Hi Marta, the regional water authority is about to put out a tender for a camera drone that works from water. They need a multirotor with floats that flies in rain, sets down on calm lakes and reservoirs, films straight down below the surface while it floats, and takes off again. Their inspectors look at dam faces, intakes and bridge piers, often with no dry ground to land on. Plan on 100 a year.

The tender asks for 5.4 kg take-off mass before extra instruments, 27 minutes in the hover at that mass, and room underneath for 1.5 kg of instruments on four M4 screws on a 40 mm square. Air is 0 to 32 °C. The picture must stay level when the aircraft banks 40°, and the camera must look from 25° up to straight down. It has to take a 1 m/s touchdown on concrete. Stowed, propellers on, it goes in a vehicle drawer of 1,200 x 500 x 300 mm. They already own six-cell 22.2 V, 8 Ah packs, 165 x 65 x 53 mm, and two go in each aircraft. Crews change them on the bank by hand, without tools. Repair scores points, so their depot must be able to change a motor without opening the hull.

The bid ceiling is €9,000, so I want parts and labour under €4,000, and no more than €15,000 of tooling in all before the first delivery. We have our usual shop: sheet metal, lathes, printers for several plastics, mills and routers, plastic forming and an electronics bench. Outside we can get castings, extrusions, rubber and plastic mouldings, stampings, springs, boards and stock tube. We don't do composite lay-up.

# The design

Two packs hold 22.2 V x 16 Ah = 355 Wh. Over 27 minutes that is 789 W, even if I drain them flat. So mass is the hard target, and every choice made for price has to be weighed against it.

**Floating low, rotors high**

The hull could carry everything, but a body about 190 mm wide with motors on top would roll easily. I put a float 87 mm in diameter and 300 long on each side, 282 mm between centres. Together they displace 3.6 litres and the sealed hull does the rest. At about 6.2 kg the water stands some 55 mm up the hull, and about 14 mm higher with instruments. The motor mounts stay about 100 mm clear. Hollow floats could flood, so these are bought foam pipe insulation with a foam plug filling the bore.

For lift I allow 2.1 kg peak thrust a motor, still to be tested. Four would give 8.4 kg against 6.9 kg at the brief's limits, which is too little for control. Six give 12.6 kg. Eight would add two more of everything. Thirteen-inch propellers on a 370 mm radius leave 40 mm between tips and measure 1,070 mm across. Fifteen-inch ones with the same gap need 1,220 mm, which misses the drawer.

With instruments the hover takes about 1,100 W, or 183 W a motor against its 350 W rating. At an estimated 80% efficiency and 590 rad/s that is 0.25 N m, against 0.32 lasting.

**Getting six arms into a drawer**

The side arms are fixed. The other four swing 60° to lie beside them. Each is a 16 x 14 mm carbon tube. Peak thrust of 20.6 N at 298 mm from the clamp gives 6.1 N m and 37 MPa, which is low for carbon.

A folding tube is bonded in a printed nylon socket that turns on one M3 bolt between two centre plates. A printed C-clip at the rim is both stop and lock, and a second one parks the folded arm. I estimate that the clip lets go at 43 N. At 44 mm from the pivot that is 1.9 N m, over three times the motor's 0.54 N m peak. But a half-closed clip could let an arm swing in flight, so each folding arm also has a latch pin, at the price of one sprung piece. A printed nylon leaf under the pivot bolt's head carries the pin down through the upper plate, where it bars the socket's way, both in flight and when parked. It stands 23 mm out along the arm from the pivot, so the motor's peak puts 23 N on it. A finger lifts the leaf's free end to fold the arm. If an arm isn't home, the pin rides on the socket and the leaf stands up. The centre plates are routed 2 mm aluminium, which is dearer in grams than carbon but cheaper to buy.

**A hull that changes size**

A glass-epoxy shell would be lighter and stiffer, but we don't lay up, and bought-in hand work on 100 shells a year eats the price. An injection tool for a body this size would break the tooling limit. Two formed halves, parted at the shoulders, would run a long glued seam through both sealed openings. So the hull is rotationally moulded in nylon 6, in one piece with a 2 mm wall.

That process holds only the outside exactly: the wall varies from 1.6 to 2.4 mm. Nylon also takes up water. After conditioning it may still shrink 0.8% or swell 1.3%, about 1.2 mm at each side wall. So the larger metal pieces meet the hull through sponge, elastic bonds, sliding seats or wide holes.

The hub must not stand on that soft roof. Two bent aluminium beams, 1.5 mm thick with a 15 mm web, run under it. Four standoffs pass through the roof and bear on them metal to metal. Each beam end is a 4 mm tongue, dry in a 4.2 mm slot of a nylon ledge bonded to the side wall, with 2 mm of end play. The two right-hand standoffs locate the roof, which slides round the left-hand ones.

Dome and hatch are thermoformed acrylic on flat sponge seals, squeezed from 5 to 3.3 mm by eight quarter-turn clips each. Nylon rails bonded behind the openings keep the sealing face flat and hold the clip screws in blind holes, so no pivot leads inside. Two breather tubes with raised, down-turned mouths equalise the pressure.

Six speed controllers sit inside the shoulders, each on a milled aluminium sink that passes through the wall. At about 4% loss each gives off 7 W with instruments aboard. The rotor discs begin 205 mm from the centre, so their wash misses the sinks. They rely on passing air, and a fan stirs the air inside.

**Looking down through the wet dome**

With an upright nose the hull's sill would stand close under the lens. I lean the nose face 35° so that it overhangs, which puts the sill about 40 mm behind the lens axis. Straight below the lens, the dome lies some 40 mm under water.

The gimbal has three direct-drive motors with hollow shafts for the leads. Its limits are ±45° roll, 90° down, 30° up and ±90° pan, so the leads need no slip rings. If 0.2 kg is 5 mm out of balance, that asks 0.01 N m of motors that give 0.03. The gimbal's base stands on four rubber dampers on a laminate tray, which also carries the fan, flight controller, radio and distribution board.

**Legs, packs and wiring**

Two sintered nylon arches, 4.5 mm thick, act as springs. They snap into mounts bonded to the floor, so nothing pierces it. On their own I estimate a 7 g peak at 1 m/s, so a pad of firm sponge rubber, 15 mm thick, is glued under each foot. It gives some 9 mm more and lowers the peak to about 6 g. The instruments hang from a bonded plate with four M4 inserts.

The packs stand on edge in an aluminium pan, and each passes singly through the 120 x 90 mm hatch opening. Sponge bulbs take up their play and a cinch strap holds each one.

Eighteen phase wires leave by six roof grommets and run inside the arm tubes. Under each motor plate is a drained room with three soldered splices and a turn of slack. A plug would be quicker but would corrode there.

**Building it**

Printing suits the small brackets, clips and mounts at this volume because it needs no tools. Flat pieces are routed or laser-cut; the sinks and tube clamps are milled.

Rails, beams and ledges go in first, then controllers and battery pan. The tray is wired on the bench and enters through the nose. The hub is bolted up upside down and screwed to the standoffs. Motors, plugs, packs, dome and hatch follow, and last the floats, legs, foot pads and propellers.

**Against the tender**

- Mass 5.4 kg: missed. I keep it as the rated target, but the pieces add up to about 6.2 kg. The nylon hull and aluminium plates are much of the reason. To lose 0.8 kg, both must get lighter and every other piece a gram limit. The packs are fixed at 2.4 kg, so that is a fifth of all the rest, and a weight list has yet to show where it can come from. If it can't be found, or breaks the price, would the authority take 6.2 kg and the 22 minutes' hover that go with it?
- Hover 27 minutes: missed. At 800 W with a reserve in the packs I expect about 22, and about 16 with full instruments. Losing the 0.8 kg just reaches it on paper: 800 W x (5.4/6.2)^1.5 is 650 W, and the same 293 Wh then last 27 minutes. That leaves nothing over for an error in the 800 W, so a rotor's power at 0.9 kg of thrust has to be measured before we promise it.
- 1.5 kg on four M4, 40 mm square: the interface is met. Thrust is 1.6 times the loaded weight on paper; that, and the plate's bond to the soft floor in a hard landing, are to be tested. The instruments have 57 mm to the ground with the legs unloaded, but only about 31 mm in a 1 m/s landing, when the arches give 17 mm and the pads 9 mm. The authority must tell us how tall they are.
- Level at 40° bank, 25° up to straight down: the angles are met looking ahead, with 45°, 30° and 90°. A clear view upward isn't: at 25° up the front propellers turn within about 10° of the lens axis. How much they hide has to be drawn with the lens's field of view, and the camera or rotors moved if it is too much.
- Drawer: met, at 1,070 x about 420 x 285 mm with the blades along the arms and the foot pads on.
- Touchdown at 1 m/s: to be tested. With instruments and bare feet, 130 N a foot would act 45 mm outside the front arch's bar and give about 43 MPa, against roughly 45. That is too close for a leg under turning propellers. The arches give 20 mm at that load; with 9 mm more from the pads I expect about 112 N and 37 MPa. That shares the load evenly among four feet; a tilted touchdown on one arch first has still to be worked out, and may ask for a thicker bar. Sponge stiffens in the cold, so the drops must be made at 0 °C too.
- Packs by hand: met, but only ashore, since the hatch sill lies below the waterline.
- Motor change without opening the hull: met. The motor lifts off with its plate after four screws and three soldered splices; plate, drive cup and propeller then move to the new one.
- Rain, floating, filming down through the wet dome and taking off from water: to be tested. The floats alone carry 3.6 of 6.2 kg, so I don't claim that it survives a flooded hull; what the flooded parts displace has to be summed, and foam added if it falls short.
- 0 to 32 °C: not shown, and the sinks look too small. Each has about 22 cm² outside; at 25 W/m²K, usual in a light breeze, 7 W would warm it by some 130 K. They need far more fin area or a place in the rotors' wash, and then a test, with a loaded hover on a hot day as the worst case.
- €4,000 and €15,000: not costed. Parts, labour and tools must be priced before the bid. The moulded hull, tool-free printed parts, stock tubes and pipe-insulation floats serve them.

The arm latches hang on sprung nylon leaves, which have to be tested for wear and vibration. The bonds on primed, soaked nylon need coupons, and the sliding beams make the hull softer against the rotor frame, so vibration has to be measured.

The model below still lacks the weight saving and better sinks, which must be settled before we bid. I won't release it for flight until the latches and the feet have passed their tests.

design.py (build123d, millimetres) builds the pieces and their assembly, and ends with product, the parts list, where each made piece names the folder of its shop programs. Its other words: bodies: what moves as one, the first standing still; joins: how the copies of a body hold; joints: a tree, each at 0 in the pose drawn; stops: copies that meet at the end of a range; cables: drawn only; order: each copy with the way it comes from, and how far; show: about six seconds of the product at work; limbs: a latch, tab or flap that bends as part of its piece; yearly: how many are made in a year; spec: the ratings, loads, sizes and flows of such a product; drives: what moves each axis; tools: tool points with their payload; balances: it walks, flies, swims or balances. Part 1 of 4:

FILE: design.py
"""Amphibious camera hexacopter. Nose toward -y, origin on the ground under the hub."""

import functools
import math

from build123d import *


# It is conditioned before it is drilled, and may then shrink 0.8% or swell 1.3%: metal meets it only through rubber, elastic bonds, sliding seats and wide holes
WALL = 2  # 1.6 to 2.4, and only the outside is exact
FLOOR_Z, ROOF_Z = 67, 211
EDGE_R = 6  # round the nose and tail faces
NOSE_Y, PORT_Z, NOSE_LEAN = -180, 139, 35  # centre of both openings; the nose face overhangs
TAIL_Y = 165
WAIST_Y = 90  # the hull keeps one section this far fore and aft
LOFT_STEP = 15
HUMP_FOOT_X, HUMP_TOP_X = 58, 35
HULL_ROWS = [  # y, half width at floor and roof, z of shoulder root, roof edge, hump foot and hump top
    (-240, 94, 97, 175, 203, 207, 209),
    (-215, 94, 98, 175, 211, 218, 225),
    (-190, 94, 98, 177, 213, 221, 238),
    (-165, 94, 98, 181, 213, 221, 243),
    (-135, 93, 97, 185, 211, 218, 235),
    (-110, 93, 97, 187, 208, 213, 218),
    (-WAIST_Y, 93, 97, 187, 207, ROOF_Z, ROOF_Z),
    (WAIST_Y, 93, 97, 187, 207, ROOF_Z, ROOF_Z),
    (135, 91, 95, 183, 207, ROOF_Z, ROOF_Z),
    (180, 87, 90, 179, 207, ROOF_Z, ROOF_Z),
]
SHOULDER_ROWS = [(-240, 0), (-170, 0), (-130, 0.6), (-WAIST_Y, 1), (WAIST_Y, 1), (120, 0.6), (152, 0), (180, 0)]  # y, share of the full shoulder
SHOULDER_X, SHOULDER_SLOPE = 137, 38
SHOULDER_ROOT_X, SHOULDER_ROOT_Z = 96.5, 187
CRADLE_TURN = 40  # the float's cradle turns twice by this angle

# ---- Dome, hatch and their clips
DOME_OPENING, HATCH_OPENING = (138, 120), (120, 90)
OPENING_R, LAND = 10, 10
DOME_DEPTH, HATCH_DEPTH = 52, 14
PANE_T, PANE_BLEND = 2, 3
SEAL_W, SEAL_T, SEAL_SQUEEZE = 6, 5, 1.7  # soft closed-cell EPDM sponge, ASTM D1056 2A1: 0.035 MPa, or 14 N on a clip
CLIP_OFFSET, CLIP_PLAY = 6, 0.5  # from the flange's edge to the screw, and to the heel
DOME_CLIP_SPREAD, HATCH_CLIP_SPREAD = (43, 34), (34, 34)
CLIP_D, CLIP_H, CLIP_REACH, CLIP_TIP = 8.4, 9, 12, 5
RAMP, CLIP_RAMP_H, PANE_BEVEL_H = 30, 1.3, 1  # a finger's lead-in and the flange's bevel: degrees and heights
CLIP_WASHER, CLIP_INSERT = (7, 0.5), (4, 5)  # nylon washer and heat-set insert M3
RAIL_L, RAIL_W, RAIL_T = (140, 116), 4, 10
LUG_R, LUG_BLEND, LUG_HOLE_DEPTH = 4.2, 3, 7

# ---- Floats and legs
FLOAT_D, FLOAT_BORE, FLOAT_X, FLOAT_Z, FLOAT_TRIM = 87, 38, 141, 97, 1.5
FLOAT_Y, PLUG_RECESS = (-160, 140), 1
STRIP_T, STRIP_L, STRIP_ARC = 3, 160, (15, 65)  # hook-and-loop
LEG_Y, LEG_SPAN, LEG_BAR_X = (-100, 85), (129, 115), (75, 66)  # front and rear arch; half the width over the feet and of the straight bar
LEG_BAR_T = 4.5
LEG_W, FOOT_W, LEG_LUG_W = 40, 18, 10
FOOT_L, FOOT_H = 18, 7
FOOT_PAD_T = 15  # firm closed-cell EPDM sponge, ASTM D1056 2A5: gives about 9 under 112 N
LEG_LUG_X, LEG_LUG_H = 26.5, 10
LEG_JAW_X, LEG_JAW_H, LEG_CATCH_X, LEG_CATCH_W = (38, 65), 11.5, 31, 8
LEG_PLAY, LEG_BARB = 0.2, 1.3
LEG_PAD_T, LEG_LIP = 2.5, (7.5, 6, 1)  # the mount's bonded pad runs out past the jaws' necks in a lip: its width, taper and edge
LEG_NECK, LEG_NECK_BLEND = (18, 16, 6), 1.4  # width, depth and corner of the neck on which a jaw hangs
LEG_STOP, LEG_JAW_POCKET = (3, 1.5), (21, 40, 4)
PAYLOAD_PLATE, PAYLOAD_PITCH, PAYLOAD_BOSS, INSERT = (52, 52, 2.5), 40, (10, 8), (5, 6)  # four M4 for the payload, behind the front arch's lug

# ---- Hub
ARM_Z, MOTOR_R = 245, 370
ARM_ANGLES = [0, 60, 120, 180, 240, 300]
FIXED, FOLDING = [0, 3], [1, 2, 4, 5]
FOLD = {1: -60, 2: 60, 4: -60, 5: 60}  # each folds toward its side arm
TUBE_D, TUBE_WALL = 16, 1
PLATE_T, PLATE_GAP = 2, 20
PLATE_X, PLATE_Y, PLATE_CORNER_R = 74, 80, 3
PLATE_WINDOW, PLATE_WINDOW_Y, CLAMP_WINDOW = (14, 30, 6), 45, (16, 28, 5)  # the front window passes the receiver's plug and the key for its cover
HUB_HOLE_D, CASE_HOLE_D = 44, 34
STANDOFF_XY, STANDOFF_D, STANDOFF_TAP, ACCESS_D = (18, 70), 10, 10, 8
STANDOFF_AF, STANDOFF_FLANGE_T = 19, 2.5
STANDOFF_SPIGOT_D, STUD_D, STUD_L, STUD_RELIEF = 7, 4, 6, (3, 1.1)  # the spigot passes the roof and bears on the beam; M4
STANDOFF_FIT_D, STANDOFF_HOLE_D = 7.3, (9, 11)  # on the right, a close hole in front and a slot behind place the roof; it slides round the left pair
STANDOFF_HOLE_LEAD = 0.3  # the rear slot and hole lie ahead of their standoffs, since the roof swells more than it shrinks
SEAL_WASHER, SEAL_WASHER_SQUEEZE = (STANDOFF_AF, 6, STANDOFF_SPIGOT_D), 1.9  # sponge, captive on the spigot: squeezed by 25 to 38% over the wall's scatter
BEAM_T, BEAM_H, BEAM_Y = 1.5, 15, (61, 88)
BEAM_FLANGE_X, BEAM_WING_X, CLINCH = 52, (66, 77, 88), (7.9, 2, 5.4, 0.9)  # self-clinching nut M4: body and shank
TONGUE_H, TONGUE_PLAY, TONGUE_END_PLAY = 4, 0.2, 2  # each wing ends in a tongue that lies dry in a ledge's slot, and slides 1.3 across and 1.7 along as the hull swells
LEDGE_XZ, LEDGE_ARCS = (94.6, 192.5), ((11, 45), (20, 25), (45, 14))  # where the wall's rounding starts, and the radii and angles of three arcs that follow it
LEDGE_W, LEDGE_HEEL, LEDGE_NOSE_X, LEDGE_JAW_T = 15, 4, 80, 3  # bonded over 480 mm2; a landing at 6 g puts 44 N on each front ledge
LEDGE_LIP = (1, 3.5)  # its tip and root, under the back's end: the taper bends with the roof, so the bond doesn't peel
CLAMP_R, CLAMP_W, CLAMP_T, CLAMP_BOLT_Y = (37, 68), 30, 8, 11.5
CLAMP_SLIT = 0.6
FIXED_TUBE_R, FOLD_TUBE_R, PIVOT_R = 30, 39, 48
SOCKET_R, SOCKET_W, SOCKET_PLAY = (37, 79), 20, 0.2
LOCK_R, PARK_X = 92, 66
JAW_W, JAW_T, JAW_TAPER, JAW_BARB = 16, 2.5, 1.4, 0.9  # a pull of 43 N frees the tube, over three times what the motor's peak torque asks
JAW_ROOT, JAW_NOTCH, JAW_OPENS = (-9.5, 3.4), -7, 5  # y and z of a jaw's root, y of the plates' edge behind it, degrees
ARM_CLIP_BOLT_X, ARM_CLIP_BOLT_Y, ARM_CLIP_WALL = (-12, 4), -14.5, 3.5
LATCH_W, LATCH_T, LATCH_ENDS, LATCH_ROOT = 10, 1.5, (-5, 47), 4.5  # a sprung leaf; its ends and the line where it bends, from the pivot
LATCH_PIN, LATCH_PIN_GAP, LATCH_OPENS = (6, 3.5), 0.4, 12  # diameter and reach under the upper plate, play beside the socket, degrees
LATCH_SLOT = (7.2, 6.4, 3)  # longer outward, since the pin leans that way as it lifts

# ---- Motor mounts, motors and propellers
DECK_X, DECK_W, DECK_Z, DECK_R = (-23, 26), 40, (-6, 2), (4.5, 10)
DECK_BOLTS = [(19, 14), (19, -14), (-18, 15.4), (-18, -15.4)]  # their heads stand on the plate, since laminate splits at a countersink
SLEEVE_X, SLEEVE_D, SLEEVE_LIP = (-53, -24), 20, 3
TUBE_END_X, CROSS_BOLT_X, CROSS_PAD_Y, CROSS_SEAT_Y = -27, -38, 14, 10
SEAM, DECK_RIB_X, DECK_RIB_D, DECK_RIB_H = 0.6, (0, -17), 5, 0.8
LEAD_WAY_W, LEAD_NOTCH_X, NUT_POCKET = 9, -14.5, 5
LEAD_ROOM_D, LEAD_ROOM_FLOOR = 35, 1.6  # under the motor plate: three splices and a turn of slack
PHASE_D, SPLICE, SPLICE_R, SPLICE_ANGLE = 2.2, (3.3, 12), (6, 10, 14), -120  # 18 AWG
MOTOR_D, MOTOR_H, MOTOR_BASE_H = 40, 21.5, 6
MOTOR_PCD, MOTOR_SHAFT_D = 25, 4  # 35-size motor foot, four M3
STATOR_D, STATOR_H, STATOR_Z, STATOR_HUB_D = 35, 10, 7.5, 12
BEARING_D, BEARING_H, BEARING_Z = 9, 4, (1.5, 13.5)  # ball bearing 684
PILOT_D, PILOT_H, BELL_HUB_Z, BELL_SCREW_R, SHAFT_OUT = 19, 1, 18, 6, 5  # four M3 on a 12 circle round the shaft, which centres the propeller
CUP_D, CUP_H, CUP_FLOOR, CUP_WAIST, CUP_EDGE = 24.5, 14, 3.5, (1.5, 3), 1.4
CUP_SLOT, SADDLE_Z = (-3.9, 5.7), 2.1  # from the blade root's trailing to its leading edge, and the slot's floor midway
PROP_BOSS_D, PROP_BOSS_H = 20, 7.5
CAP_D, CAP_H, CAP_EDGE = 20, 3.5, 0.5
CAP_SPOT = (6, 1.3)  # the propeller's two screws go 3.8 into the bell and end 1.2 over the stator
BLADE_ROWS = [  # radius, chord, pitch angle, thickness, height of the leading edge: 13 x 4.5 inch
    (8, 11, 28, 3.2, 6), (16, 12, 27, 3.2, 6.2), (30, 24, 22, 3.2, 6.6), (48, 32, 20, 2.9, 6.8), (70, 31, 14.5, 2.4, 6.6),
    (95, 27, 11, 2, 6.3), (120, 22, 8.5, 1.6, 5.9), (142, 16, 7.5, 1.2, 5.6), (157, 10, 6.5, 0.9, 5.3), (165, 4, 6, 0.6, 5),
]
BLADE_ANGLES = [92, 17, 37, 88, -27, 29]

# ---- On the roof and the top plate
CASE_D, CASE_NECK_D, CASE_NECK_H, CASE_H, CASE_WALL, CASE_SPLIT = 55, 44, 5, 19, 1.2, 7
RECEIVER_D, RECEIVER_H = 50, 12
CASE_OUTLET_X, CASE_OUTLET_Z, GPS_CABLE_D = -8, 12, 3
COVER_BOLT_X, COVER_T, COVER_HOLE_D = 10, 3, 9
RIVET_HOLE, RIVET_HEAD, RIVET_COLLAR, RIVET_WASHER = 5, (8, 0.8), (6.7, 1), (10, 1, 5.3)  # closed-end rivet nut M3, as set on its backing washer
RIVET_NECK, RIVET_THREAD, RIVET_L = 3.7, (-4.2, -10.5), 11.5
GROMMET_R, GROMMET_HOLE, GROMMET_BORE, GROMMET_D, GROMMET_LIP = 15, 8, 5, 11, 1.5
BREATHER_XY, BREATHER_TOP_Z, BREATHER_DOWN_X, BREATHER_BEND = (22, 98), 280, 66, 7
BREATHER_END_H = 10  # over the floor
AERIAL_Y, AERIAL_D, AERIAL_H = 142, 9, 62
LAMP_XY, LAMP, LAMP_Z = (-26, 137), (25, 25, 8), 198

# ---- Speed controllers in the shoulders
SINK_Y, SINK_DOWN = (-54, 0, 54), 19  # along the hull, and down the slope from the shoulder's root
SINK_FLANGE, SINK_FLANGE_R, SINK_PLINTH, SINK_R = (52, 25, 2), 6, (38, 17), 4
FIN_T, FIN_H, FIN_PITCH, FIN_L = 1.6, 4.5, 6, 26
SINK_FRAME_T = 1  # the plate at the fins' foot
SINK_PLAY, SINK_SCREW_XY, SINK_TAP, SINK_DRILL = 0.3, (16, 4), 4.7, 5.4  # four blind M2.5 in the plinth's corners
SINK_PAD, BRACKET_SCREW_X = (7.5, 1.2), 22.8  # length and height of the pads under the bracket's feet
GASKET_T, GASKET_SQUEEZE = 4, 1.4  # the dome seal's sponge: 21 N in all, and squeezed by 25 to 45% over the wall's scatter
ESC, BRACKET_W, BRACKET_T, BRACKET_FOOT = (36, 22, 8), 12, 1.6, 3.4
BRACKET_LIP, BRACKET_ARM_X, BRACKET_ARM_W = 2.2, 9, 3.5
THERMAL_PAD_T, THERMAL_PAD_SQUEEZE = 3, 0.75  # soft enough to take up the bracket's and the controller's scatter

BOARD, BOARD_Y, BOARD_R, BOARD_SCREW_XY, SPACER = (66, 76, 1.6), 76, 3, (29, 33.5), (6, 5)
PACK_PORT_XY, FEED_PORT_X, FEED_PORT_Y = (12.5, 24), 25, (-20, -5, 10)  # midway between a socket's two pads
OUTLET_X, OUTLET_Y = (-16.5, -5.5, 5.5, 16.5), -32  # power module, radio link, fan, gimbal
TRAY_W, TRAY_Y, TRAY_Z, TRAY_T, TRAY_R = 104, (-204, 117), 190, 3, 8
TRAY_POST_XY, TRAY_POST_D, TRAY_SPIGOT = (42, 78), 8, (5, 1.2)
POST_SCREW_L, POST_HEAD_D, POST_HOLE_D, PATCH = 6, 6.9, 12, (22, 0.5)  # the posts' screws bear on the beams and stand free in the roof, under a patch
GIMBAL_WAY_XY, GIMBAL_WAY_D = (-33, -112), 11
FAN_Y, FAN_S, FAN_T, FAN_PITCH, FAN_BORE, FAN_HUB = -100, 40, 10, 32, 37.4, 21  # 40 mm fan
CONTROLLER, CONTROLLER_Y, PORT_PITCH = (39, 58, 17), 6, 11
POWER_MODULE, POWER_MODULE_XY = (28, 40, 11), (37, -106)
LINK, LINK_Y = (68, 48, 21), -55
TIE_W, TIE_T, TIE_HEAD, TIE_WINDOW_X, AUX_D = 2.5, 1, (3.6, 4.7, 5), (23, 43), 1.4
PACK, PACK_X, PACK_Y, PACK_PAD, PAD_XY = (53, 165, 65), 27, 30, (14, 16, 3), (18, 71.5)
PAN_T, PAN_H, PAN_END, PAN_RAIL_W, UPSTAND_R = 1, 14, (140, 30), 14, 4  # its ends are the floor's two beams
PAN_PLAY, BULB_D = 8, 10  # sponge bulbs take up the play all round: packs may be 5 longer or shorter, and each 2 thicker or thinner
TAPE_T, END_TAPE, RAIL_TAPE = 1.1, (140, 19), (12, 120)  # thick enough to follow the nylon floor as it swells
TRIM_L, TRIM_H, TRIM_T = 100, 6, 1  # keeps the soft packs off the pan's edges
STRAP_W, STRAP_T, STRAP_SLOT_Z, STRAP_RING, STRAP_RING_Z, STRAP_LAP = 20, 1.2, 3.5, (24, 5, 8), 36, 30
PULL_W, PULL_X, PULL_LOOP = 10, 17.5, (22, 25)
FUSE, LEAD_LOOP_Y, PACK_LEAD_X, PACK_LEAD_Z = (12, 10, 42), 153, 12, 26

# ---- Keyed plugs: width, height, depth of the nose, wall round it, pitch of the contacts, length of the half with the nose and of that with the shroud
XT90, XT30, MR30 = (21, 10, 10, 1.5, 10.9, 12, 27), (10.2, 5.2, 6, 0.7, 5, 10.3, 12), (13.2, 5.2, 6, 0.7, 3.5, 8, 0)
JST_XH, JST_GH = (7.4, 5.8, 5, 0.8, 2.5, 3, 7), (7, 4, 3.5, 0.5, 2, 2.5, 0)
XT90_PADS, XT30_PADS, PLUG_GRIP = (24.6, 3.8), (8, 1.9), 0.06  # from the pads to the mouth, and the pads' holes

GIMBAL_Y, GIMBAL_Z, LENS_X = -183, 141.5, 12
POD_D, POD_H, POD_BASE_H, POD_BORE, POD_SCREW_R = 27, 14, 5, 4.6, 6  # gimbal motor
DAMPER_X, DAMPER_Y, DAMPER_H, DAMPER_D, DAMPER_HOLE = 32, (-12, 28), 10, 12, 7
GIMBAL_BOX, GIMBAL_BOX_Y = (44, 22, 8), 25
LINK_T, LINK_W, PAN_ARM_T, SCREW_GRIP = 6, 18, 8, 3
ROLL_FACE_Y, TILT_FACE_X = 39, -13
CRADLE_D, CRADLE_Y, CRADLE_PAD_H = 48, (-16, 8), 27
LEAD_GROOVE_D, LEAD_GROOVE_X, CAMERA_PORT_X, BUSH_L = 4, -20.5, -6, 2  # the camera's lead runs aft inside the ring
CAMERA_D, CAMERA_Y = 39.5, (-19, 24)

# ---- Holes and fasteners
M3_CLEAR, M3_CLOSE, M25_CLEAR, M25_SPOT, M3_SINK_D = 3.4, 3.1, 2.9, 5.2, 6.8
NUT_AF, NUT_H, NUT_FLATS_H = 5.5, 4, 2.4
PRINT_PLAY = 0.2

# ---- Places worked out from the sizes
UP = (Align.CENTER, Align.CENTER, Align.MIN)
DOWN = (Align.CENTER, Align.CENTER, Align.MAX)
FLIP = Rot(180, 0, 0)
SIDES = (1, -1)
CEILING_Z = ROOF_Z - WALL
LOWER_Z, UPPER_Z = ARM_Z - PLATE_GAP / 2 - PLATE_T, ARM_Z + PLATE_GAP / 2
TOP_Z = UPPER_Z + PLATE_T
TRAY_TOP = TRAY_Z + TRAY_T
TRAY_POST_L = CEILING_Z - BEAM_T - TRAY_TOP
STANDOFF_L, STANDOFF_SPIGOT_L = LOWER_Z - CEILING_Z, WALL + SEAL_WASHER[1] - SEAL_WASHER_SQUEEZE
BOARD_Z = TRAY_Z - SPACER[1]
GIMBAL_PLATE_Z = TRAY_TOP + DAMPER_H
PAN_FACE = GIMBAL_PLATE_Z - POD_H - GIMBAL_Z
FLANGE_Z = SEAL_T - SEAL_SQUEEZE
NOSE_OPENING, NOSE_OPENING_R = tuple(size + 2 * (LAND - SEAL_W) for size in DOME_OPENING), OPENING_R + LAND - SEAL_W
PROP_Z = MOTOR_H + CUP_FLOOR
CAP_Z = PROP_Z + PROP_BOSS_H
SINK_Z = GASKET_SQUEEZE - GASKET_T - WALL  # the flange's face, under the skin and the gasket
SINK_BACK_Z = SINK_Z - SINK_FLANGE[2]
BRACKET_Z = SINK_BACK_Z - SINK_PAD[1]
ESC_Z = SINK_BACK_Z - THERMAL_PAD_T + THERMAL_PAD_SQUEEZE
PAN_Z = FLOOR_Z + WALL + TAPE_T
PACK_Z = PAN_Z + PAN_T + PACK_PAD[2]
PAN_X, PAN_Y = PACK_X + PACK[0] / 2 + PAN_PLAY + TRIM_T, PACK[1] / 2 + PAN_PLAY + TRIM_T  # inside its upstands


def sin(a):
    return math.sin(math.radians(a))


def cos(a):
    return math.cos(math.radians(a))


def tan(a):
    return math.tan(math.radians(a))


def point(place, x=0, y=0, z=0):
    return (place * Pos(x, y, z)).position


def way(place, x=0, y=0, z=1):
    return point(place, x, y, z) - place.position


def rail_places(face, opening):
    """The middle of each side, on the line of its two clips; local y points to the opening."""
    u, v = (size / 2 + LAND + CLIP_OFFSET for size in opening)
    return [face * Rot(0, 0, a - 90) * Pos(0, -far) for a, far in ((0, u), (90, v), (180, u), (270, v))]


def mouth(port, kind, pads):
    """Where a lying socket on the board opens: local z points out of it."""
    return port * Pos(0, pads[0], BOARD[2] + kind[1] / 2) * Rot(-90, 0, 0)


NOSE = Plane((0, NOSE_Y, PORT_Z), (1, 0, 0), (0, -cos(NOSE_LEAN), -sin(NOSE_LEAN)))
TAIL = Plane((0, TAIL_Y, PORT_Z), (-1, 0, 0), (0, 1, 0))
RAILS = rail_places(NOSE.location, DOME_OPENING) + rail_places(TAIL.location, HATCH_OPENING)
RAIL_SPREADS = 2 * DOME_CLIP_SPREAD[::-1] + 2 * HATCH_CLIP_SPREAD[::-1]
LONG_RAILS, SHORT_RAILS = ([k for k, along in enumerate(RAIL_SPREADS) if along == spread] for spread in DOME_CLIP_SPREAD)
CLIPS = [rail * Pos(-s * along, 0) * Rot(0, 0, 90) for rail, along in zip(RAILS, RAIL_SPREADS) for s in SIDES]  # each with its finger toward the opening
SINKS = [
    Plane((s * (SHOULDER_ROOT_X + SINK_DOWN * cos(SHOULDER_SLOPE)), y, SHOULDER_ROOT_Z - SINK_DOWN * sin(SHOULDER_SLOPE)), (0, s, 0), (s * sin(SHOULDER_SLOPE), 0, cos(SHOULDER_SLOPE))).location
    for s, y in ((1, SINK_Y[1]), (1, SINK_Y[2]), (-1, SINK_Y[2]), (-1, SINK_Y[1]), (-1, SINK_Y[0]), (1, SINK_Y[0]))
]  # in the order of the arms; local y points up the slope
SINK_SCREWS = [(s * SINK_SCREW_XY[0], t * SINK_SCREW_XY[1]) for t in SIDES for s in SIDES]
BRACKET_SCREWS = [(s * BRACKET_SCREW_X, 0) for s in SIDES]
FLOATS = [Pos(s * FLOAT_X, 0, FLOAT_Z) * Rot(-FLOAT_TRIM, 0, 0) for s in SIDES]
LEG_MOUNTS = [Pos(0, y, FLOOR_Z) * Rot(0, 0, a) for y, a in zip(LEG_Y, (0, 180))]
FEET = [(s * (span - FOOT_L / 2), y) for y, span in zip(LEG_Y, LEG_SPAN) for s in SIDES]
ARMS = [Rot(0, 0, a) * Pos(0, 0, ARM_Z) for a in ARM_ANGLES]
PIVOTS = {i: ARMS[i] * Pos(PIVOT_R, 0) for i in FOLDING}
LATCHES = [PIVOTS[i] * Rot(0, 0, FOLD[i] / 2) * Pos(0, 0, TOP_Z - ARM_Z) for i in FOLDING]  # midway between the arm's two places, so that one pin bars both
LATCH_PIN_X = (SOCKET_W / 2 + LATCH_PIN[0] / 2 + LATCH_PIN_GAP) / sin(FOLD[2] / 2)
CLAMPS = [ARMS[i] * Pos(r, 0) for i in FIXED for r in CLAMP_R]
LOCKS = [ARMS[i] * Pos(LOCK_R, 0) * Rot(180 * (FOLD[i] < 0), 0, 0) for i in FOLDING]
PARKS = [PIVOTS[i] * Rot(0, 0, FOLD[i]) * Pos(PARK_X - PIVOT_R * cos(FOLD[i]), 0) * Rot(180 * (FOLD[i] > 0), 0, 0) for i in FOLDING]
CLAMP_BOLTS = [c * Pos(0, s * CLAMP_BOLT_Y) for c in CLAMPS for s in SIDES]
HUB_BOLTS = list(PIVOTS.values()) + CLAMP_BOLTS + CLAMPS[::2] + [Pos(point(c, x, ARM_CLIP_BOLT_Y)) for c in LOCKS + PARKS for x in ARM_CLIP_BOLT_X]
MOUNTS = [arm * Pos(MOTOR_R, 0) for arm in ARMS]
MOTORS = [mount * Pos(0, 0, DECK_Z[1] + PLATE_T) for mount in MOUNTS]
SPLICES = [[mount * Rot(0, 0, SPLICE_ANGLE) * Pos(r, 0, DECK_Z[0] + LEAD_ROOM_FLOOR + SPLICE[0] / 2) * Rot(-90, 0, 0) for r in SPLICE_R] for mount in MOUNTS]
ROTORS = [motor * Rot(0, 0, blade - a) for motor, blade, a in zip(MOTORS, BLADE_ANGLES, ARM_ANGLES)]
MOTOR_SCREWS = [(MOTOR_PCD / 2 * cos(a), MOTOR_PCD / 2 * sin(a)) for a in range(45, 360, 90)]
PROP_SCREWS, CUP_SCREWS = [(s * BELL_SCREW_R, 0) for s in SIDES], [(0, s * BELL_SCREW_R) for s in SIDES]
BEAMS = [Pos(0, 0, CEILING_Z) * Rot(0, 0, a) for a in (0, 180)]
STANDOFFS = [(s * STANDOFF_XY[0], t * STANDOFF_XY[1]) for t in SIDES for s in SIDES]
LEDGES = [Pos(s * LEDGE_XZ[0], t * (BEAM_Y[0] + BEAM_T / 2), LEDGE_XZ[1]) * Rot(0, 0, 90 - 90 * s) * Rot(90, 0, 0) for t in SIDES for s in SIDES]
ROOF_SLOT_PLACE, *STANDOFF_HOLES = (Pos(x, y - STANDOFF_HOLE_LEAD * (y > 0), ROOF_Z) for x, y in STANDOFFS)  # rear right; rear left, front right, front left
TRAY_POSTS = [(s * TRAY_POST_XY[0], t * TRAY_POST_XY[1]) for t in SIDES for s in SIDES]
PAYLOAD_INSERTS = [(s * PAYLOAD_PITCH / 2, t * PAYLOAD_PITCH / 2) for t in SIDES for s in SIDES]
COVER_XY = (0, -PLATE_WINDOW_Y)
COVER_BOLTS = [(0, s * COVER_BOLT_X - PLATE_WINDOW_Y) for s in SIDES]
GROMMETS = [(GROMMET_R * cos(a), GROMMET_R * sin(a)) for a in ARM_ANGLES] + [(s * BREATHER_XY[0], BREATHER_XY[1]) for s in SIDES] + [(0, AERIAL_Y)]
FAN_BOLTS = [(s * FAN_PITCH / 2, FAN_Y - s * FAN_PITCH / 2) for s in SIDES]
DAMPERS = [(s * DAMPER_X, y) for s in SIDES for y in DAMPER_Y]
GIMBAL = Pos(0, GIMBAL_Y, GIMBAL_Z)
PODS = [  # pan, roll, tilt: local z runs from the stator's foot to the rotor's face, the screws lie on local x
    GIMBAL * Pos(0, 0, PAN_FACE + POD_H) * FLIP,
    GIMBAL * Plane((0, ROLL_FACE_Y + POD_H, 0), (0, 0, 1), (0, -1, 0)).location,
    GIMBAL * Plane((TILT_FACE_X - POD_H, 0, 0), (0, 0, 1), (1, 0, 0)).location,
]
POD_FEET = [PODS[0], PODS[1] * Rot(0, 0, 90), PODS[2]]  # the foot's screws lie either side of the cable slot
PACKS = [Pos(s * PACK_X, PACK_Y, PACK_Z) for s in SIDES]
PAN_PLACE = Pos(0, PACK_Y, PAN_Z)
PAN_UPSTANDS = [(a, PAN_Y, PAN_END[0]) for a in (0, 180)] + [(a, PAN_X, 2 * (PAN_Y - PAN_END[1] - 3 * PAN_T)) for a in (90, 270)]  # direction from +y, distance, length
BOARD_PLACE = Pos(0, BOARD_Y, BOARD_Z) * Rot(0, 180, 0)  # parts hang down
BOARD_SCREWS = [(s * BOARD_SCREW_XY[0], t * BOARD_SCREW_XY[1]) for t in SIDES for s in SIDES]
PACK_PORTS = [Pos(-s * PACK_PORT_XY[0], PACK_PORT_XY[1]) for s in SIDES]
FEED_PORTS = [Pos(-math.copysign(FEED_PORT_X, p.position.X), FEED_PORT_Y[SINK_Y.index(round(p.position.Y))]) * Rot(0, 0, math.copysign(90, p.position.X)) for p in SINKS]
PACK_MOUTHS, FEED_MOUTHS = ([BOARD_PLACE * mouth(port, *kind) for port in ports] for ports, kind in ((PACK_PORTS, (XT90, XT90_PADS)), (FEED_PORTS, (XT30, XT30_PADS))))
OUTLETS = [BOARD_PLACE * Pos(x, OUTLET_Y, BOARD[2] + JST_XH[6]) for x in OUTLET_X]
FUSES = [Pos(point(place, XT90[4] / 2).X, LEAD_LOOP_Y, (place.position.Z + PACK_Z + PACK_LEAD_Z - FUSE[2]) / 2) for place in PACK_MOUTHS]
ESCS = [place * Pos(0, 0, ESC_Z) * FLIP for place in SINKS]
ESC_PORT = Pos(0, -ESC[1] / 2, ESC[2] / 2) * Rot(90, 0, 0)
CONTROLLER_PLACE = Pos(0, CONTROLLER_Y, TRAY_Z) * FLIP
CONTROLLER_PORTS = {(s, k): Plane((s * CONTROLLER[0] / 2, (2 - k) * PORT_PITCH, CONTROLLER[2] / 2), (0, 1, 0), (s, 0, 0)).location for s in SIDES for k in range(5)}  # side, and place from the nose
TIE_Y = [CONTROLLER_Y + s * 1.5 * PORT_PITCH for s in SIDES]
CAMERA_PLACE = GIMBAL * Pos(LENS_X, 0)
CAMERA_PORT = Plane((CAMERA_PORT_X, CAMERA_Y[1], 0), (0, 0, 1), (0, 1, 0)).location


# ---- Hull
def eased(rows, y):
    """The row at y, on curves that pass through the given rows and never overshoot them."""
    rates = [[(v - u) / (b[0] - a[0]) for u, v in zip(a, b)] for a, b in zip(rows, rows[1:])]
    slopes = [rates[0], *([2 * p * q / (p + q) if p * q > 0 else 0 for p, q in zip(a, b)] for a, b in zip(rates, rates[1:])), rates[-1]]
    k = max(0, min(sum(r[0] <= y for r in rows) - 1, len(rows) - 2))
    h = rows[k + 1][0] - rows[k][0]
    t = (y - rows[k][0]) / h
    return [(1 + 2 * t) * (1 - t) ** 2 * a + t * (1 - t) ** 2 * h * p + t * t * (3 - 2 * t) * b + t * t * (t - 1) * h * q for a, b, p, q in zip(rows[k], rows[k + 1], slopes[k], slopes[k + 1])][1:]


def hull_corners(y):
    """The section's corners, each with the shares of the side before and after it that its rounding takes."""
    low, high, root, edge, foot, top = eased(HULL_ROWS, y)
    (share,) = eased(SHOULDER_ROWS, y)
    cradle = FLOAT_D / 2 + STRIP_T
    run = cradle * tan(CRADLE_TURN / 2)
    a = (FLOAT_X - cradle, FLOAT_Z - y * tan(FLOAT_TRIM) + run)
    b = (a[0] + 2 * run * sin(CRADLE_TURN), a[1] + 2 * run * cos(CRADLE_TURN))
    c = (SHOULDER_X, b[1] + (SHOULDER_X - b[0]) / tan(2 * CRADLE_TURN))
    d = (SHOULDER_X, SHOULDER_ROOT_Z - (SHOULDER_X - SHOULDER_ROOT_X) * tan(SHOULDER_SLOPE))

    def swell(x, z):
        side = low + (high - low) * (z - FLOOR_Z) / (edge - FLOOR_Z)
        return side + share * (x - side), z

    half = [
        ((low, FLOOR_Z), 0.11, 0.42), (swell(*a), 0.36, 0.48), (swell(*b), 0.48, 0.7), (swell(*c), 0.24, 0.45), (swell(*d), 0.45, 0.14),
        (swell(SHOULDER_ROOT_X, root), 0.09, 0.2), ((high, edge), 0.75, 0.6), ((HUMP_FOOT_X, foot), 0.3, 0.34), ((HUMP_TOP_X, top), 0.3, 0.1),
    ]
    return [(Vector(x, y, z), p, q) for (x, z), p, q in half] + [(Vector(-x, y, z), q, p) for (x, z), p, q in half[::-1]]


def hull_sides(y):
    ring = hull_corners(y)
    return [(p + (q - p) * after, q + (p - q) * before) for (p, _, after), (q, before, _) in zip(ring, ring[1:] + ring[:1])]


def hull_section(y, inset):
    """Straight sides and rounded corners, set in square to the skin."""
    sides, ring, lines, edges = hull_sides(y), hull_corners(y), [], []
    for (p, q), fore, aft in zip(sides, hull_sides(y - 1), hull_sides(y + 1)):
        inward = (q - p).normalized().cross(Vector(0, 1, 0))
        lines.append([v + inward * inset * math.hypot(1, (b - a).dot(inward) / 2 * (abs(y) > WAIST_Y)) for v, a, b in zip((p, q), fore, aft)])
    for k, (p, q) in enumerate(lines):
        n = (k + 1) % len(lines)
        start, corner, end, next_p = sides[k][1], ring[n][0], sides[n][0], lines[n][0]
        pull = 0.62 * (next_p - q).length / (end - start).length
        edges += [Edge.make_line(p, q), Edge.make_bezier(q, q + (corner - start) * pull, next_p + (corner - end) * pull, next_p)]
    return Wire(edges)


@functools.cache
def hull_body(inset):
    """The hull as a solid, or with inset the room inside it."""
    lengths = (range(HULL_ROWS[0][0], 1 - WAIST_Y, LOFT_STEP), (-WAIST_Y, WAIST_Y), range(WAIST_Y, HULL_ROWS[-1][0] + 1, LOFT_STEP))
    with BuildPart() as body:
        for stations in lengths:
            add(Solid.make_loft([hull_section(y, inset) for y in stations], ruled=len(stations) == 2), clean=False)
        for face in (NOSE, TAIL):
            split(bisect_by=face.offset(-inset), keep=Keep.BOTTOM)
        ends = [f for f in body.faces().filter_by(GeomType.PLANE) if abs(f.normal_at().Y) > 0.5]
        fillet([e for f in ends for e in f.edges()], EDGE_R - inset)
    return body.part


SINK_WINDOW = (SINK_PLINTH[0] + 2 * SINK_PLAY, SINK_PLINTH[1] + 2 * SINK_PLAY, SINK_R + SINK_PLAY)
ROOF_SLOT = (STANDOFF_HOLE_D[1], STANDOFF_FIT_D, 3.1)  # along the hull, across it, corner
HULL_HOLES = (
    [(place, M3_CLEAR) for place in CLIPS]
    + [(Pos(x, y, ROOF_Z), RIVET_HOLE) for x, y in COVER_BOLTS]
    + [(Pos(x, y, ROOF_Z), POST_HOLE_D) for x, y in TRAY_POSTS]
    + list(zip(STANDOFF_HOLES, (STANDOFF_HOLE_D[1], STANDOFF_FIT_D, STANDOFF_HOLE_D[0])))
    + [(Pos(x, y, ROOF_Z), GROMMET_HOLE) for x, y in [*GROMMETS, LAMP_XY]]
    + [(Pos(*COVER_XY, ROOF_Z), COVER_HOLE_D)]
)


def make_hull():
    with BuildPart() as cuts:
        for face, opening, corner in ((NOSE, NOSE_OPENING, NOSE_OPENING_R), (TAIL, HATCH_OPENING, OPENING_R)):
            with BuildSketch(face):
                RectangleRounded(*opening, corner)
            extrude(amount=WALL + 1, both=True)
        with BuildSketch(*[Plane(place) for place in SINKS]):
            RectangleRounded(*SINK_WINDOW)
        extrude(amount=WALL + 1, both=True)
        with BuildSketch(Plane(ROOF_SLOT_PLACE)):
            RectangleRounded(*ROOF_SLOT, rotation=90)
        extrude(amount=WALL + 1, both=True)
        for place, d in HULL_HOLES:
            with Locations(place):
                Cylinder(d / 2, 2 * WALL + 1)
    outside, inside = hull_body(0), hull_body(WALL)
    with BuildPart() as hull:
        add(outside)
        add(inside, mode=Mode.SUBTRACT)
        add(cuts.part, mode=Mode.SUBTRACT)
    return hull.part


def beam_web():
    """x across the hull, y up to the ceiling. Each wing tapers to a round-ended tongue."""
    bend, (knee, root, tip), top = 2 * BEAM_T, BEAM_WING_X, TONGUE_H - BEAM_H
    end = tip - TONGUE_H / 2
    with BuildSketch() as web:
        with BuildLine():
            Polyline((end, -BEAM_H), (0, -BEAM_H), (0, -bend), (knee, -bend), (root, top), (end, top))
            TangentArc((end, top), (end, -BEAM_H), tangent=(1, 0))
        make_face()
        fillet(web.vertices().filter_by(lambda v: knee - 1 < v.X < root + 1), TONGUE_H)
        with Locations((BEAM_FLANGE_X + BEAM_T, -bend)):  # bend relief
            Circle(BEAM_T, mode=Mode.SUBTRACT)
        mirror(about=Plane.YZ)
    return web.sketch


def bend_sketch(t):
    """A right-angled bend of inside radius t, in the first quadrant about its centre."""
    with BuildSketch() as bend:
        Circle(2 * t)
        Circle(t, mode=Mode.SUBTRACT)
        Rectangle(2 * t, 2 * t, align=(Align.MIN, Align.MIN), mode=Mode.INTERSECT)
    return bend.sketch


def make_roof_beam():
    """Origin on the ceiling under the hub's centre."""
    web, bend, root = beam_web(), bend_sketch(BEAM_T), BEAM_Y[0] + 2 * BEAM_T
    with BuildPart() as beam:
        with BuildSketch() as flange:
            with Locations((0, root)):
                Rectangle(2 * BEAM_FLANGE_X, BEAM_Y[1] - root, align=(Align.CENTER, Align.MIN))
            fillet(flange.vertices().group_by(Axis.Y)[-1], 4)
            for (x, y), d in ((STANDOFF_XY, CLINCH[2]), (TRAY_POST_XY, TRAY_SPIGOT[0] + 0.3)):
                with Locations((x, y), (-x, y)):
                    Circle(d / 2, mode=Mode.SUBTRACT)
        extrude(amount=-BEAM_T)
        extrude(Plane((0, root, -2 * BEAM_T), (0, -1, 0), (-1, 0, 0)) * bend, BEAM_FLANGE_X, both=True)
        extrude(Plane.XZ.offset(-BEAM_Y[0]) * web, BEAM_T, dir=(0, 1, 0))
    return beam.part


def make_beam_ledge():
    """Origin on the wall; x points outward, y up. The lower jaw carries the beam on the ground, the upper one carries the hull in flight."""
    seat, slot = CEILING_Z - BEAM_H - LEDGE_XZ[1], TONGUE_H + TONGUE_PLAY
    nose, end = LEDGE_NOSE_X - LEDGE_XZ[0], BEAM_WING_X[2] + TONGUE_END_PLAY - LEDGE_XZ[0]
    with BuildPart() as ledge:
        with BuildSketch() as side:
            with BuildLine():
                back = Line((0, -LEDGE_HEEL), (0, 0))
                for radius, angle in LEDGE_ARCS:
                    back = JernArc(back @ 1, back % 1, radius, angle)
                tip = back @ 1
                Polyline(tip, (tip.X, tip.Y - LEDGE_LIP[0]), (nose, tip.Y - LEDGE_LIP[1]), (nose, seat - LEDGE_JAW_T), (0, -LEDGE_HEEL))
            make_face()
            fillet(side.vertices().group_by(Axis.X)[1].sort_by(Axis.Y)[-1], 2.5)
            with Locations((nose, seat + slot / 2)):
                SlotOverall(2 * (end - nose), slot, mode=Mode.SUBTRACT)
            chamfer(side.vertices().filter_by(lambda v: abs(v.X - nose) < 0.01 and abs(v.Y - seat - slot / 2) < slot / 2 + 0.01), 0.5)
        extrude(amount=LEDGE_W / 2, both=True)
    return ledge.part


def make_payload_plate():
    with BuildPart() as plate:
        with BuildSketch():
            RectangleRounded(*PAYLOAD_PLATE[:2], 6)
        extrude(amount=-PAYLOAD_PLATE[2])
        with Locations(*PAYLOAD_INSERTS):
            Cylinder(PAYLOAD_BOSS[0] / 2, PAYLOAD_BOSS[1], align=DOWN)
        with Locations(*[(x, y, -PAYLOAD_BOSS[1]) for x, y in PAYLOAD_INSERTS]):  # blind, so that no screw reaches the hull
            Cylinder(INSERT[0] / 2, INSERT[1] + 1, align=UP, mode=Mode.SUBTRACT)
    return plate.part


# ---- Dome, hatch, seals, clips
@functools.cache
def bubble(opening, depth, inset):
    """A pillow blown through the opening, on a plate: the pane's outer face, or with inset its inner face."""
    steps, first, last = 10, 14, 85
    with BuildPart() as body:
        for k in range(steps + 1):
            a = first + (last - first) * k / steps
            rise = (depth - PANE_T) / (1 - sin(first))
            half = [(size / 2 + 1) / cos(first) for size in opening]
            lean = math.atan2(sum(half) / 2 * sin(a), rise * cos(a))
            w, h, skin = 2 * half[0] * cos(a), 2 * half[1] * cos(a), inset * math.cos(lean)
            round_share = 0.18 + 0.8 * sin(90 * k / steps)
            sunk = inset * (1 - math.sin(lean)) * (1 - k / steps) ** 3  # the inner face starts lower, in its own plate
            with BuildSketch(Plane.XY.offset(PANE_T - 1 + rise * (sin(a) - sin(first)) - inset * math.sin(lean) - sunk)):
                RectangleRounded(w - 2 * skin, h - 2 * skin, h / 2 * round_share - skin - sunk)
        loft()
        with Locations((0, 0, PANE_T - inset)):
            Box(opening[0] + 6 * LAND, opening[1] + 6 * LAND, LAND, align=DOWN)
        plate = body.faces().filter_by(Plane.XY).filter_by(lambda f: len(f.inner_wires()) == 1)[0]
        fillet(plate.inner_wires()[0].edges(), PANE_BLEND + inset)
    return body.part


def pane(opening, depth):
    outside, inside = bubble(opening, depth, 0), bubble(opening, depth, PANE_T)
    with BuildPart() as part:
        with BuildSketch():
            RectangleRounded(opening[0] + 2 * LAND, opening[1] + 2 * LAND, OPENING_R + LAND)
        extrude(amount=2 * depth)
        add(outside, mode=Mode.INTERSECT)
        add(inside, mode=Mode.SUBTRACT)
        flange = part.faces().filter_by(Plane.XY).filter_by_position(Axis.Z, PANE_T - 0.01, PANE_T + 0.01)[0]
        chamfer(flange.outer_wire().edges(), PANE_BEVEL_H / tan(RAMP), PANE_BEVEL_H, reference=flange)
    return part.part


def make_dome():
    return pane(DOME_OPENING, DOME_DEPTH)


def make_hatch():
    return pane(HATCH_OPENING, HATCH_DEPTH)


def seal(opening):
    with BuildPart() as part:
        with BuildSketch():
            for land, mode in ((LAND, Mode.ADD), (LAND - SEAL_W, Mode.SUBTRACT)):
                RectangleRounded(opening[0] + 2 * land, opening[1] + 2 * land, OPENING_R + land, mode=mode)
        extrude(amount=SEAL_T)
    return part.part


def make_dome_seal():
    return seal(DOME_OPENING)


def make_hatch_seal():
    return seal(HATCH_OPENING)


def make_turn_clip():
    """Origin on the skin; the heel turns on a washer."""
    ramp_z = FLANGE_Z + PANE_T + CLIP_RAMP_H
    tip = CLIP_REACH - CLIP_TIP / 2
    lean = math.degrees(math.asin((CLIP_D - CLIP_TIP) / 2 / tip))
    with BuildSketch() as plan:
        with BuildLine():
            root, nose = Vector(sin(lean), cos(lean)) * CLIP_D / 2, Vector(sin(lean), cos(lean)) * CLIP_TIP / 2 + Vector(tip, 0)
            ThreePointArc(root, (-CLIP_D / 2, 0), (root.X, -root.Y))
            Line((root.X, -root.Y), (nose.X, -nose.Y))
            ThreePointArc((nose.X, -nose.Y), (CLIP_REACH, 0), nose)
            Line(nose, root)
        make_face()
    with BuildPart() as clip:
        extrude(Pos(0, 0, ramp_z - CLIP_RAMP_H) * plan.sketch, CLIP_H - ramp_z + CLIP_RAMP_H, dir=(0, 0, 1))
        fillet(clip.edges().group_by(Axis.Z)[-1], 1)
        under = clip.faces().sort_by(Axis.Z)[0]
        chamfer(under.edges(), CLIP_RAMP_H / tan(RAMP), CLIP_RAMP_H, reference=under)  # rides up onto the flange from either side
        with BuildSketch(Plane.XY.offset(CLIP_WASHER[1])):  # the heel centres the flange
            add(plan.sketch)
            Circle(CLIP_OFFSET - CLIP_PLAY, mode=Mode.INTERSECT)
        extrude(amount=ramp_z - CLIP_WASHER[1])
        Hole(M3_CLEAR / 2)
    return clip.part


def clip_rail(length, spread):
    """Origin on the wall's inner face, midway between two clips. The rib lies behind the seal; each lug holds a clip's insert in a blind hole, so no pivot opens into the hull."""
    edge = CLIP_OFFSET + SEAL_W
    with BuildPart() as rail:
        with BuildSketch() as plan:
            with Locations((0, edge - RAIL_W / 2)):
                RectangleRounded(length, RAIL_W, 1)
            with GridLocations(2 * spread, 0, 2, 1):
                Circle(LUG_R)
                Rectangle(2 * LUG_R, edge - RAIL_W / 2, align=(Align.CENTER, Align.MIN))
            fillet(plan.vertices().filter_by(lambda v: abs(v.Y + RAIL_W - edge) < 0.01 and abs(abs(v.X) - spread) < LUG_R + 0.01), LUG_BLEND)
        extrude(amount=-RAIL_T)
        with GridLocations(2 * spread, 0, 2, 1):
            Hole(CLIP_INSERT[0] / 2, LUG_HOLE_DEPTH)
    return rail.part


def make_long_rail():
    return clip_rail(RAIL_L[0], DOME_CLIP_SPREAD[0])


def make_short_rail():
    return clip_rail(RAIL_L[1], DOME_CLIP_SPREAD[1])


# ---- Floats and legs
def foam_length(outside, inside, length):
    with BuildPart() as part:
        with BuildSketch(Plane.XZ):
            Circle(outside / 2)
            if inside:
                Circle(inside / 2, mode=Mode.SUBTRACT)
        extrude(amount=length / 2, both=True)
    return part.part


def make_float():
    return foam_length(FLOAT_D, FLOAT_BORE, FLOAT_Y[1] - FLOAT_Y[0])


def make_float_plug():
    """Fills the bore from end to end, so a float has no room that could flood."""
    return foam_length(FLOAT_BORE, 0, FLOAT_Y[1] - FLOAT_Y[0] - 2 * PLUG_RECESS)


def make_float_strip():
    with BuildPart() as part:
        with BuildSketch(Plane.XZ):
            Circle(FLOAT_D / 2 + STRIP_T)
            Circle(FLOAT_D / 2, mode=Mode.SUBTRACT)
            Polygon((0, 0), *[(-FLOAT_D * cos(a), FLOAT_D * sin(a)) for a in STRIP_ARC[::-1]], align=None, mode=Mode.INTERSECT)
        extrude(amount=STRIP_L / 2, both=True)
    return part.part

def leg_arch(span, bar):
    """Origin level with the soles, which stand on the foot pads."""
    heel, top = span - FOOT_L, FLOOR_Z - FOOT_PAD_T
    under = top - LEG_BAR_T
    instep = heel + 5
    with BuildPart() as arch:
        with BuildSketch(Plane.XZ) as side:
            with BuildLine():
                Line((0, top), (bar, top))
                ThreePointArc((bar, top), (bar + 0.7 * (instep - bar), 35.5), (instep, FOOT_H))
                Polyline((instep, FOOT_H), (span, FOOT_H), (span, 0), (heel, 0))
                ThreePointArc((heel, 0), (bar + 0.68 * (heel - bar), 31.5), (bar, under))
                Polyline((bar, under), (0, under), (0, top))
            make_face()
            fillet(side.vertices().filter_by(lambda v: v.Y < FOOT_H + 1), 1.2)
            mirror(about=Plane.YZ)
        extrude(amount=LEG_W / 2, both=True)
        with BuildSketch(Plane.YZ):
            Polygon((0, 0), (FOOT_W / 2, 0), (FOOT_W / 2, FOOT_H), (LEG_W / 2, under - 1), (LEG_W / 2, top), (0, top), align=None)
            mirror(about=Plane.YZ)
        extrude(amount=span, both=True, mode=Mode.INTERSECT)
        with Locations((0, 0, top)):
            Box(2 * LEG_LUG_X, LEG_LUG_W, LEG_LUG_H, align=DOWN)
    return arch.part


def make_front_leg():
    return leg_arch(LEG_SPAN[0], LEG_BAR_X[0])


def make_rear_leg():
    return leg_arch(LEG_SPAN[1], LEG_BAR_X[1])


def make_foot_pad():
    with BuildPart() as pad:
        Box(FOOT_L, FOOT_W, FOOT_PAD_T, align=DOWN)
    return pad.part


def make_leg_mount():
    """The arch slides in from -y between the hull and two jaws; two catches with thumb tabs keep it.
    On landing the arch bows and pulls on the jaws. They hang well inside the pad, whose lip bends with the floor, so the bond doesn't peel."""
    back, under = LEG_W / 2 + LEG_PLAY, -LEG_BAR_T - LEG_PLAY
    rib, leaf, lead_in, ledge = 3.5, 2.6, 6, 16
    (lip, taper, lip_t), (neck_w, neck, corner) = LEG_LIP, LEG_NECK
    root, jaw_x, jaw_w = back + lip, sum(LEG_JAW_X) / 2, LEG_JAW_X[1] - LEG_JAW_X[0]
    with BuildPart() as mount:
        with Locations((0, root + neck / 2, 0)):
            Box(2 * LEG_JAW_X[1], neck + 2 * lip, LEG_PAD_T, align=DOWN)
        face = mount.faces().sort_by(Axis.Z)[0]
        chamfer(face.edges(), taper, LEG_PAD_T - lip_t, reference=face)
        with BuildSketch(Plane.XY.offset(under)):
            with Locations(*[(s * (LEG_JAW_X[0] + neck_w / 2), root + neck / 2) for s in SIDES]):
                RectangleRounded(neck_w, neck, corner)
        extrude(amount=-under - LEG_PAD_T)
        fillet(mount.edges(Select.LAST).group_by(Axis.Z)[-1], LEG_NECK_BLEND)
        with Locations((0, root + rib / 2, 0)):
            Box(2 * jaw_x, rib, LEG_LUG_H, align=DOWN)
        for s in SIDES:
            with BuildSketch(Plane.YZ.offset(s * jaw_x)):
                Polygon((-back, -LEG_JAW_H), (root + rib, -LEG_JAW_H), (root + neck, under - 1), (root + neck, under), (1 - back, under), (-back, under - 1), align=None)
            extrude(amount=jaw_w / 2, both=True)
            with Locations((s * jaw_x, back + LEG_STOP[0] / 2, under)):  # the arch's stop
                Box(jaw_w, *LEG_STOP, align=UP)
            with Locations((s * (LEG_CATCH_X + 2), back + lip / 2, -LEG_LUG_H)):  # the catch's root
                Box(LEG_CATCH_W + 4, lip, LEG_LUG_H + under, align=UP)
            with BuildSketch(Plane.XY.offset(-LEG_JAW_H)):
                with Locations((s * jaw_x, lip / 2)):
                    RectangleRounded(*LEG_JAW_POCKET[:2], 3)
            extrude(amount=LEG_JAW_POCKET[2], mode=Mode.SUBTRACT)
            with BuildSketch(Plane.YZ.offset(s * LEG_CATCH_X)):
                Polygon((-back - lead_in, under - leaf), (back, under - leaf), (back, under), (-back, under), (-back, under + LEG_BARB), (-back - 1.5, under + LEG_BARB), (-back - lead_in, under - 0.6), align=None)
            extrude(amount=LEG_CATCH_W / 2, both=True)
            with BuildSketch(Plane.XZ.offset(back + lead_in)):
                with Locations((s * LEG_CATCH_X, under - leaf)):
                    Polygon((LEG_CATCH_W / 2, 0), (-LEG_CATCH_W / 2, 0), (-LEG_CATCH_W / 2, -3), (-0.6, -8), (0.6, -8), (LEG_CATCH_W / 2, -3), align=None)
            extrude(amount=-rib)
            with Locations((s * (LEG_CATCH_X + 2), ledge / 2 - back, -LEG_JAW_H)):  # ends the catch's travel under a thumb
                Box(LEG_CATCH_W + 4, ledge, LEG_JAW_H + under - leaf - LEG_BARB - 0.5, align=UP)
    return mount.part


# ---- Hub
def centre_plate_sketch():
    """The rim steps back round each clip's jaws, so that they can spread."""
    lock, park, edge = LOCKS[0], PARKS[0], JAW_W / 2
    step = point(park, -edge - 1, JAW_NOTCH)
    corners = [(PLATE_X, step.Y), step, (step.X, (LOCK_R - edge - 1 - step.X * cos(ARM_ANGLES[1])) / sin(ARM_ANGLES[1]))]
    corners += [point(lock, -edge - 1, JAW_NOTCH), point(lock, edge + 0.5, JAW_NOTCH), point(lock, edge + 0.5, ARM_CLIP_BOLT_Y - 5)]
    corners = [tuple(Vector(c))[:2] for c in corners]
    corners.append((corners[-1][0] - (corners[-1][1] - PLATE_Y) / tan(ARM_ANGLES[1]), PLATE_Y))
    with BuildSketch() as plate:
        right = [(x, -y) for x, y in corners[::-1]] + corners
        Polygon(*right, *[(-x, -y) for x, y in right], align=None)
        fillet(plate.vertices(), PLATE_CORNER_R)
        with GridLocations(0, 2 * PLATE_WINDOW_Y, 1, 2):
            RectangleRounded(*PLATE_WINDOW, mode=Mode.SUBTRACT)
        with GridLocations(sum(CLAMP_R), 0, 2, 1):
            RectangleRounded(*CLAMP_WINDOW, mode=Mode.SUBTRACT)
        with Locations(*[(p.position.X, p.position.Y) for p in HUB_BOLTS]):
            Circle(M3_CLEAR / 2, mode=Mode.SUBTRACT)
    return plate.sketch


def make_upper_plate():
    outline = centre_plate_sketch()
    with BuildPart() as plate:
        extrude(outline, PLATE_T)
        Hole(CASE_HOLE_D / 2)
        with Locations(*STANDOFFS):
            Hole(ACCESS_D / 2)
        with BuildSketch(*[Plane(Pos(0, 0, -UPPER_Z) * place) for place in LATCHES]):
            with Locations((LATCH_PIN_X + (LATCH_SLOT[0] - LATCH_SLOT[1]) / 2, 0)):
                RectangleRounded(*LATCH_SLOT)
        extrude(amount=PLATE_T + 1, both=True, mode=Mode.SUBTRACT)
    return plate.part


def make_lower_plate():
    outline = centre_plate_sketch()
    with BuildPart() as plate:
        extrude(outline, PLATE_T)
        Hole(HUB_HOLE_D / 2)
        with Locations(*STANDOFFS):
            Hole(M3_CLEAR / 2)
    return plate.part


def make_standoff():
    """Origin on the face that bears on the roof beam. The hexagon is the flange that presses the sealing washer; the hole is blind."""
    relief, stud, spigot, post = STUD_RELIEF[0] / 2, STUD_D / 2, STANDOFF_SPIGOT_D / 2, STANDOFF_D / 2
    with BuildPart() as standoff:
        with BuildSketch(Plane.XY.offset(STANDOFF_SPIGOT_L)):
            RegularPolygon(STANDOFF_AF / 2, 6, major_radius=False)
        extrude(amount=STANDOFF_FLANGE_T)
        with BuildSketch(Plane.XZ):
            Polygon((0, -STUD_L), (relief, -STUD_L), (stud, stud - relief - STUD_L), (stud, -STUD_RELIEF[1]), (relief, -STUD_RELIEF[1]), (relief, 0), (spigot - 0.3, 0), (spigot, 0.3),
                    (spigot, STANDOFF_SPIGOT_L), (post, STANDOFF_SPIGOT_L), (post, STANDOFF_L - 0.3), (post - 0.3, STANDOFF_L), (0, STANDOFF_L), align=None)
        revolve(axis=Axis.Z)
        with Locations((0, 0, STANDOFF_L)):
            Hole(3 / 2, STANDOFF_TAP)  # M3
            Hole(2.5 / 2, STANDOFF_TAP + 2)
    return standoff.part


def make_tray_post():
    """The spigot finds its hole in the roof beam."""
    with BuildPart() as post:
        Cylinder(TRAY_POST_D / 2, TRAY_POST_L, align=UP)
        Cylinder(TRAY_SPIGOT[0] / 2, TRAY_POST_L + TRAY_SPIGOT[1], align=UP)
        chamfer([post.edges().group_by(Axis.Z)[k][0] for k in (0, -1)], 0.4)
        Hole(3 / 2)  # M3
    return post.part


def make_clamp_half():
    top = PLATE_GAP / 2
    with BuildPart() as half:
        with BuildSketch(Plane.YZ):
            with Locations((0, (top + CLAMP_SLIT / 2) / 2)):
                RectangleRounded(CLAMP_W, top - CLAMP_SLIT / 2, 0.5)
            Circle(TUBE_D / 2, mode=Mode.SUBTRACT)
        extrude(amount=CLAMP_T / 2, both=True)
        with Locations(*[(0, s * CLAMP_BOLT_Y) for s in SIDES]):
            Hole(M3_CLEAR / 2)
        Hole(M3_CLOSE / 2)  # in the inner clamps a bolt pins the tube here
    return half.part


def arm_tube(start, pin):
    with BuildPart() as tube:
        with BuildSketch(Plane.YZ.offset(start)):
            Circle(TUBE_D / 2)
            Circle(TUBE_D / 2 - TUBE_WALL, mode=Mode.SUBTRACT)
        extrude(amount=MOTOR_R + TUBE_END_X - start)
        with Locations(Pos(MOTOR_R + CROSS_BOLT_X, 0) * Rot(90, 0, 0), Pos(pin, 0)):
            Cylinder(M3_CLOSE / 2, 2 * TUBE_D, mode=Mode.SUBTRACT)
    return tube.part


def make_fixed_arm_tube():
    return arm_tube(FIXED_TUBE_R, CLAMP_R[0])


def make_folding_arm_tube():
    return arm_tube(FOLD_TUBE_R, PIVOT_R)


def make_fold_socket():
    """Origin on the pivot. The flat faces slide between the centre plates; the wires enter at the inner end."""
    inner, outer = (r - PIVOT_R for r in SOCKET_R)
    with BuildPart() as socket:
        with BuildSketch(Plane.YZ.offset(inner)):
            RectangleRounded(SOCKET_W, PLATE_GAP - SOCKET_PLAY, 1.5)  # leaves the latch's pin a flat side to stand against
        extrude(amount=outer - inner)
        chamfer(socket.faces().filter_by(Plane.YZ).edges(), 0.6)
        with BuildSketch(Plane.XY):
            bore = (TUBE_D + PRINT_PLAY) / 2
            seat = FOLD_TUBE_R - PIVOT_R
            Polygon((inner, 0), (outer, 0), (outer, bore + 0.4), (outer - 0.8, bore), (seat, bore), (seat, TUBE_D / 2 - TUBE_WALL), (inner + 1, TUBE_D / 2 - TUBE_WALL), (inner, bore - 0.3), align=None)
        revolve(axis=Axis.X, mode=Mode.SUBTRACT)
        Hole(3.2 / 2)
    return socket.part


def make_arm_latch():
    """Origin on the upper plate, over the arm's pivot. The bolt's head holds the leaf; its free end stands out past the rim for a finger."""
    start, end = LATCH_ENDS
    with BuildPart() as latch:
        with BuildSketch():
            with Locations(((start + end) / 2, 0)):
                RectangleRounded(end - start, LATCH_W, 4)
        extrude(amount=LATCH_T)
        with Locations((LATCH_PIN_X, 0, 0)):
            Cylinder(LATCH_PIN[0] / 2, PLATE_T + LATCH_PIN[1], align=DOWN)
        Hole(M3_CLEAR / 2)
    return latch.part


def make_arm_clip():
    """Origin on the tube's axis: tapered jaws that open toward +y, on a block that is bolted between the plates."""
    bore = TUBE_D / 2 + 0.05
    outer, neck, tip_y = bore + JAW_T, TUBE_D / 2 - JAW_BARB, 6
    barb_y, blend = math.sqrt(bore**2 - neck**2), (outer * sin(8) - JAW_TAPER, outer * cos(8))
    with BuildPart() as clip:
        with BuildSketch():
            with Locations((sum(ARM_CLIP_BOLT_X) / 2, ARM_CLIP_BOLT_Y)):
                RectangleRounded(ARM_CLIP_BOLT_X[1] - ARM_CLIP_BOLT_X[0] + 2 * ARM_CLIP_WALL + 1, 2 * ARM_CLIP_WALL, 1.5)
        extrude(amount=PLATE_GAP / 2, both=True)
        with BuildSketch(Plane.YZ):
            with BuildLine():
                Polyline((0, 0), (barb_y, neck), (tip_y, bore), (tip_y, bore + 1.2), blend)
                RadiusArc(blend, (-outer - JAW_TAPER, 0), -outer)
                Line((-outer - JAW_TAPER, 0), (0, 0))
            make_face()
            with Locations((ARM_CLIP_BOLT_Y, 0)):
                Rectangle(JAW_ROOT[0] - ARM_CLIP_BOLT_Y, JAW_ROOT[1], align=(Align.MIN, Align.MIN))
            mirror(about=Plane.XZ)
        extrude(amount=JAW_W / 2, both=True)
        with Locations(Rot(0, 90, 0)):
            Cylinder(bore, JAW_W, mode=Mode.SUBTRACT)
        with Locations(*[(x, ARM_CLIP_BOLT_Y) for x in ARM_CLIP_BOLT_X]):
            Hole(M3_CLEAR / 2)
    return clip.part
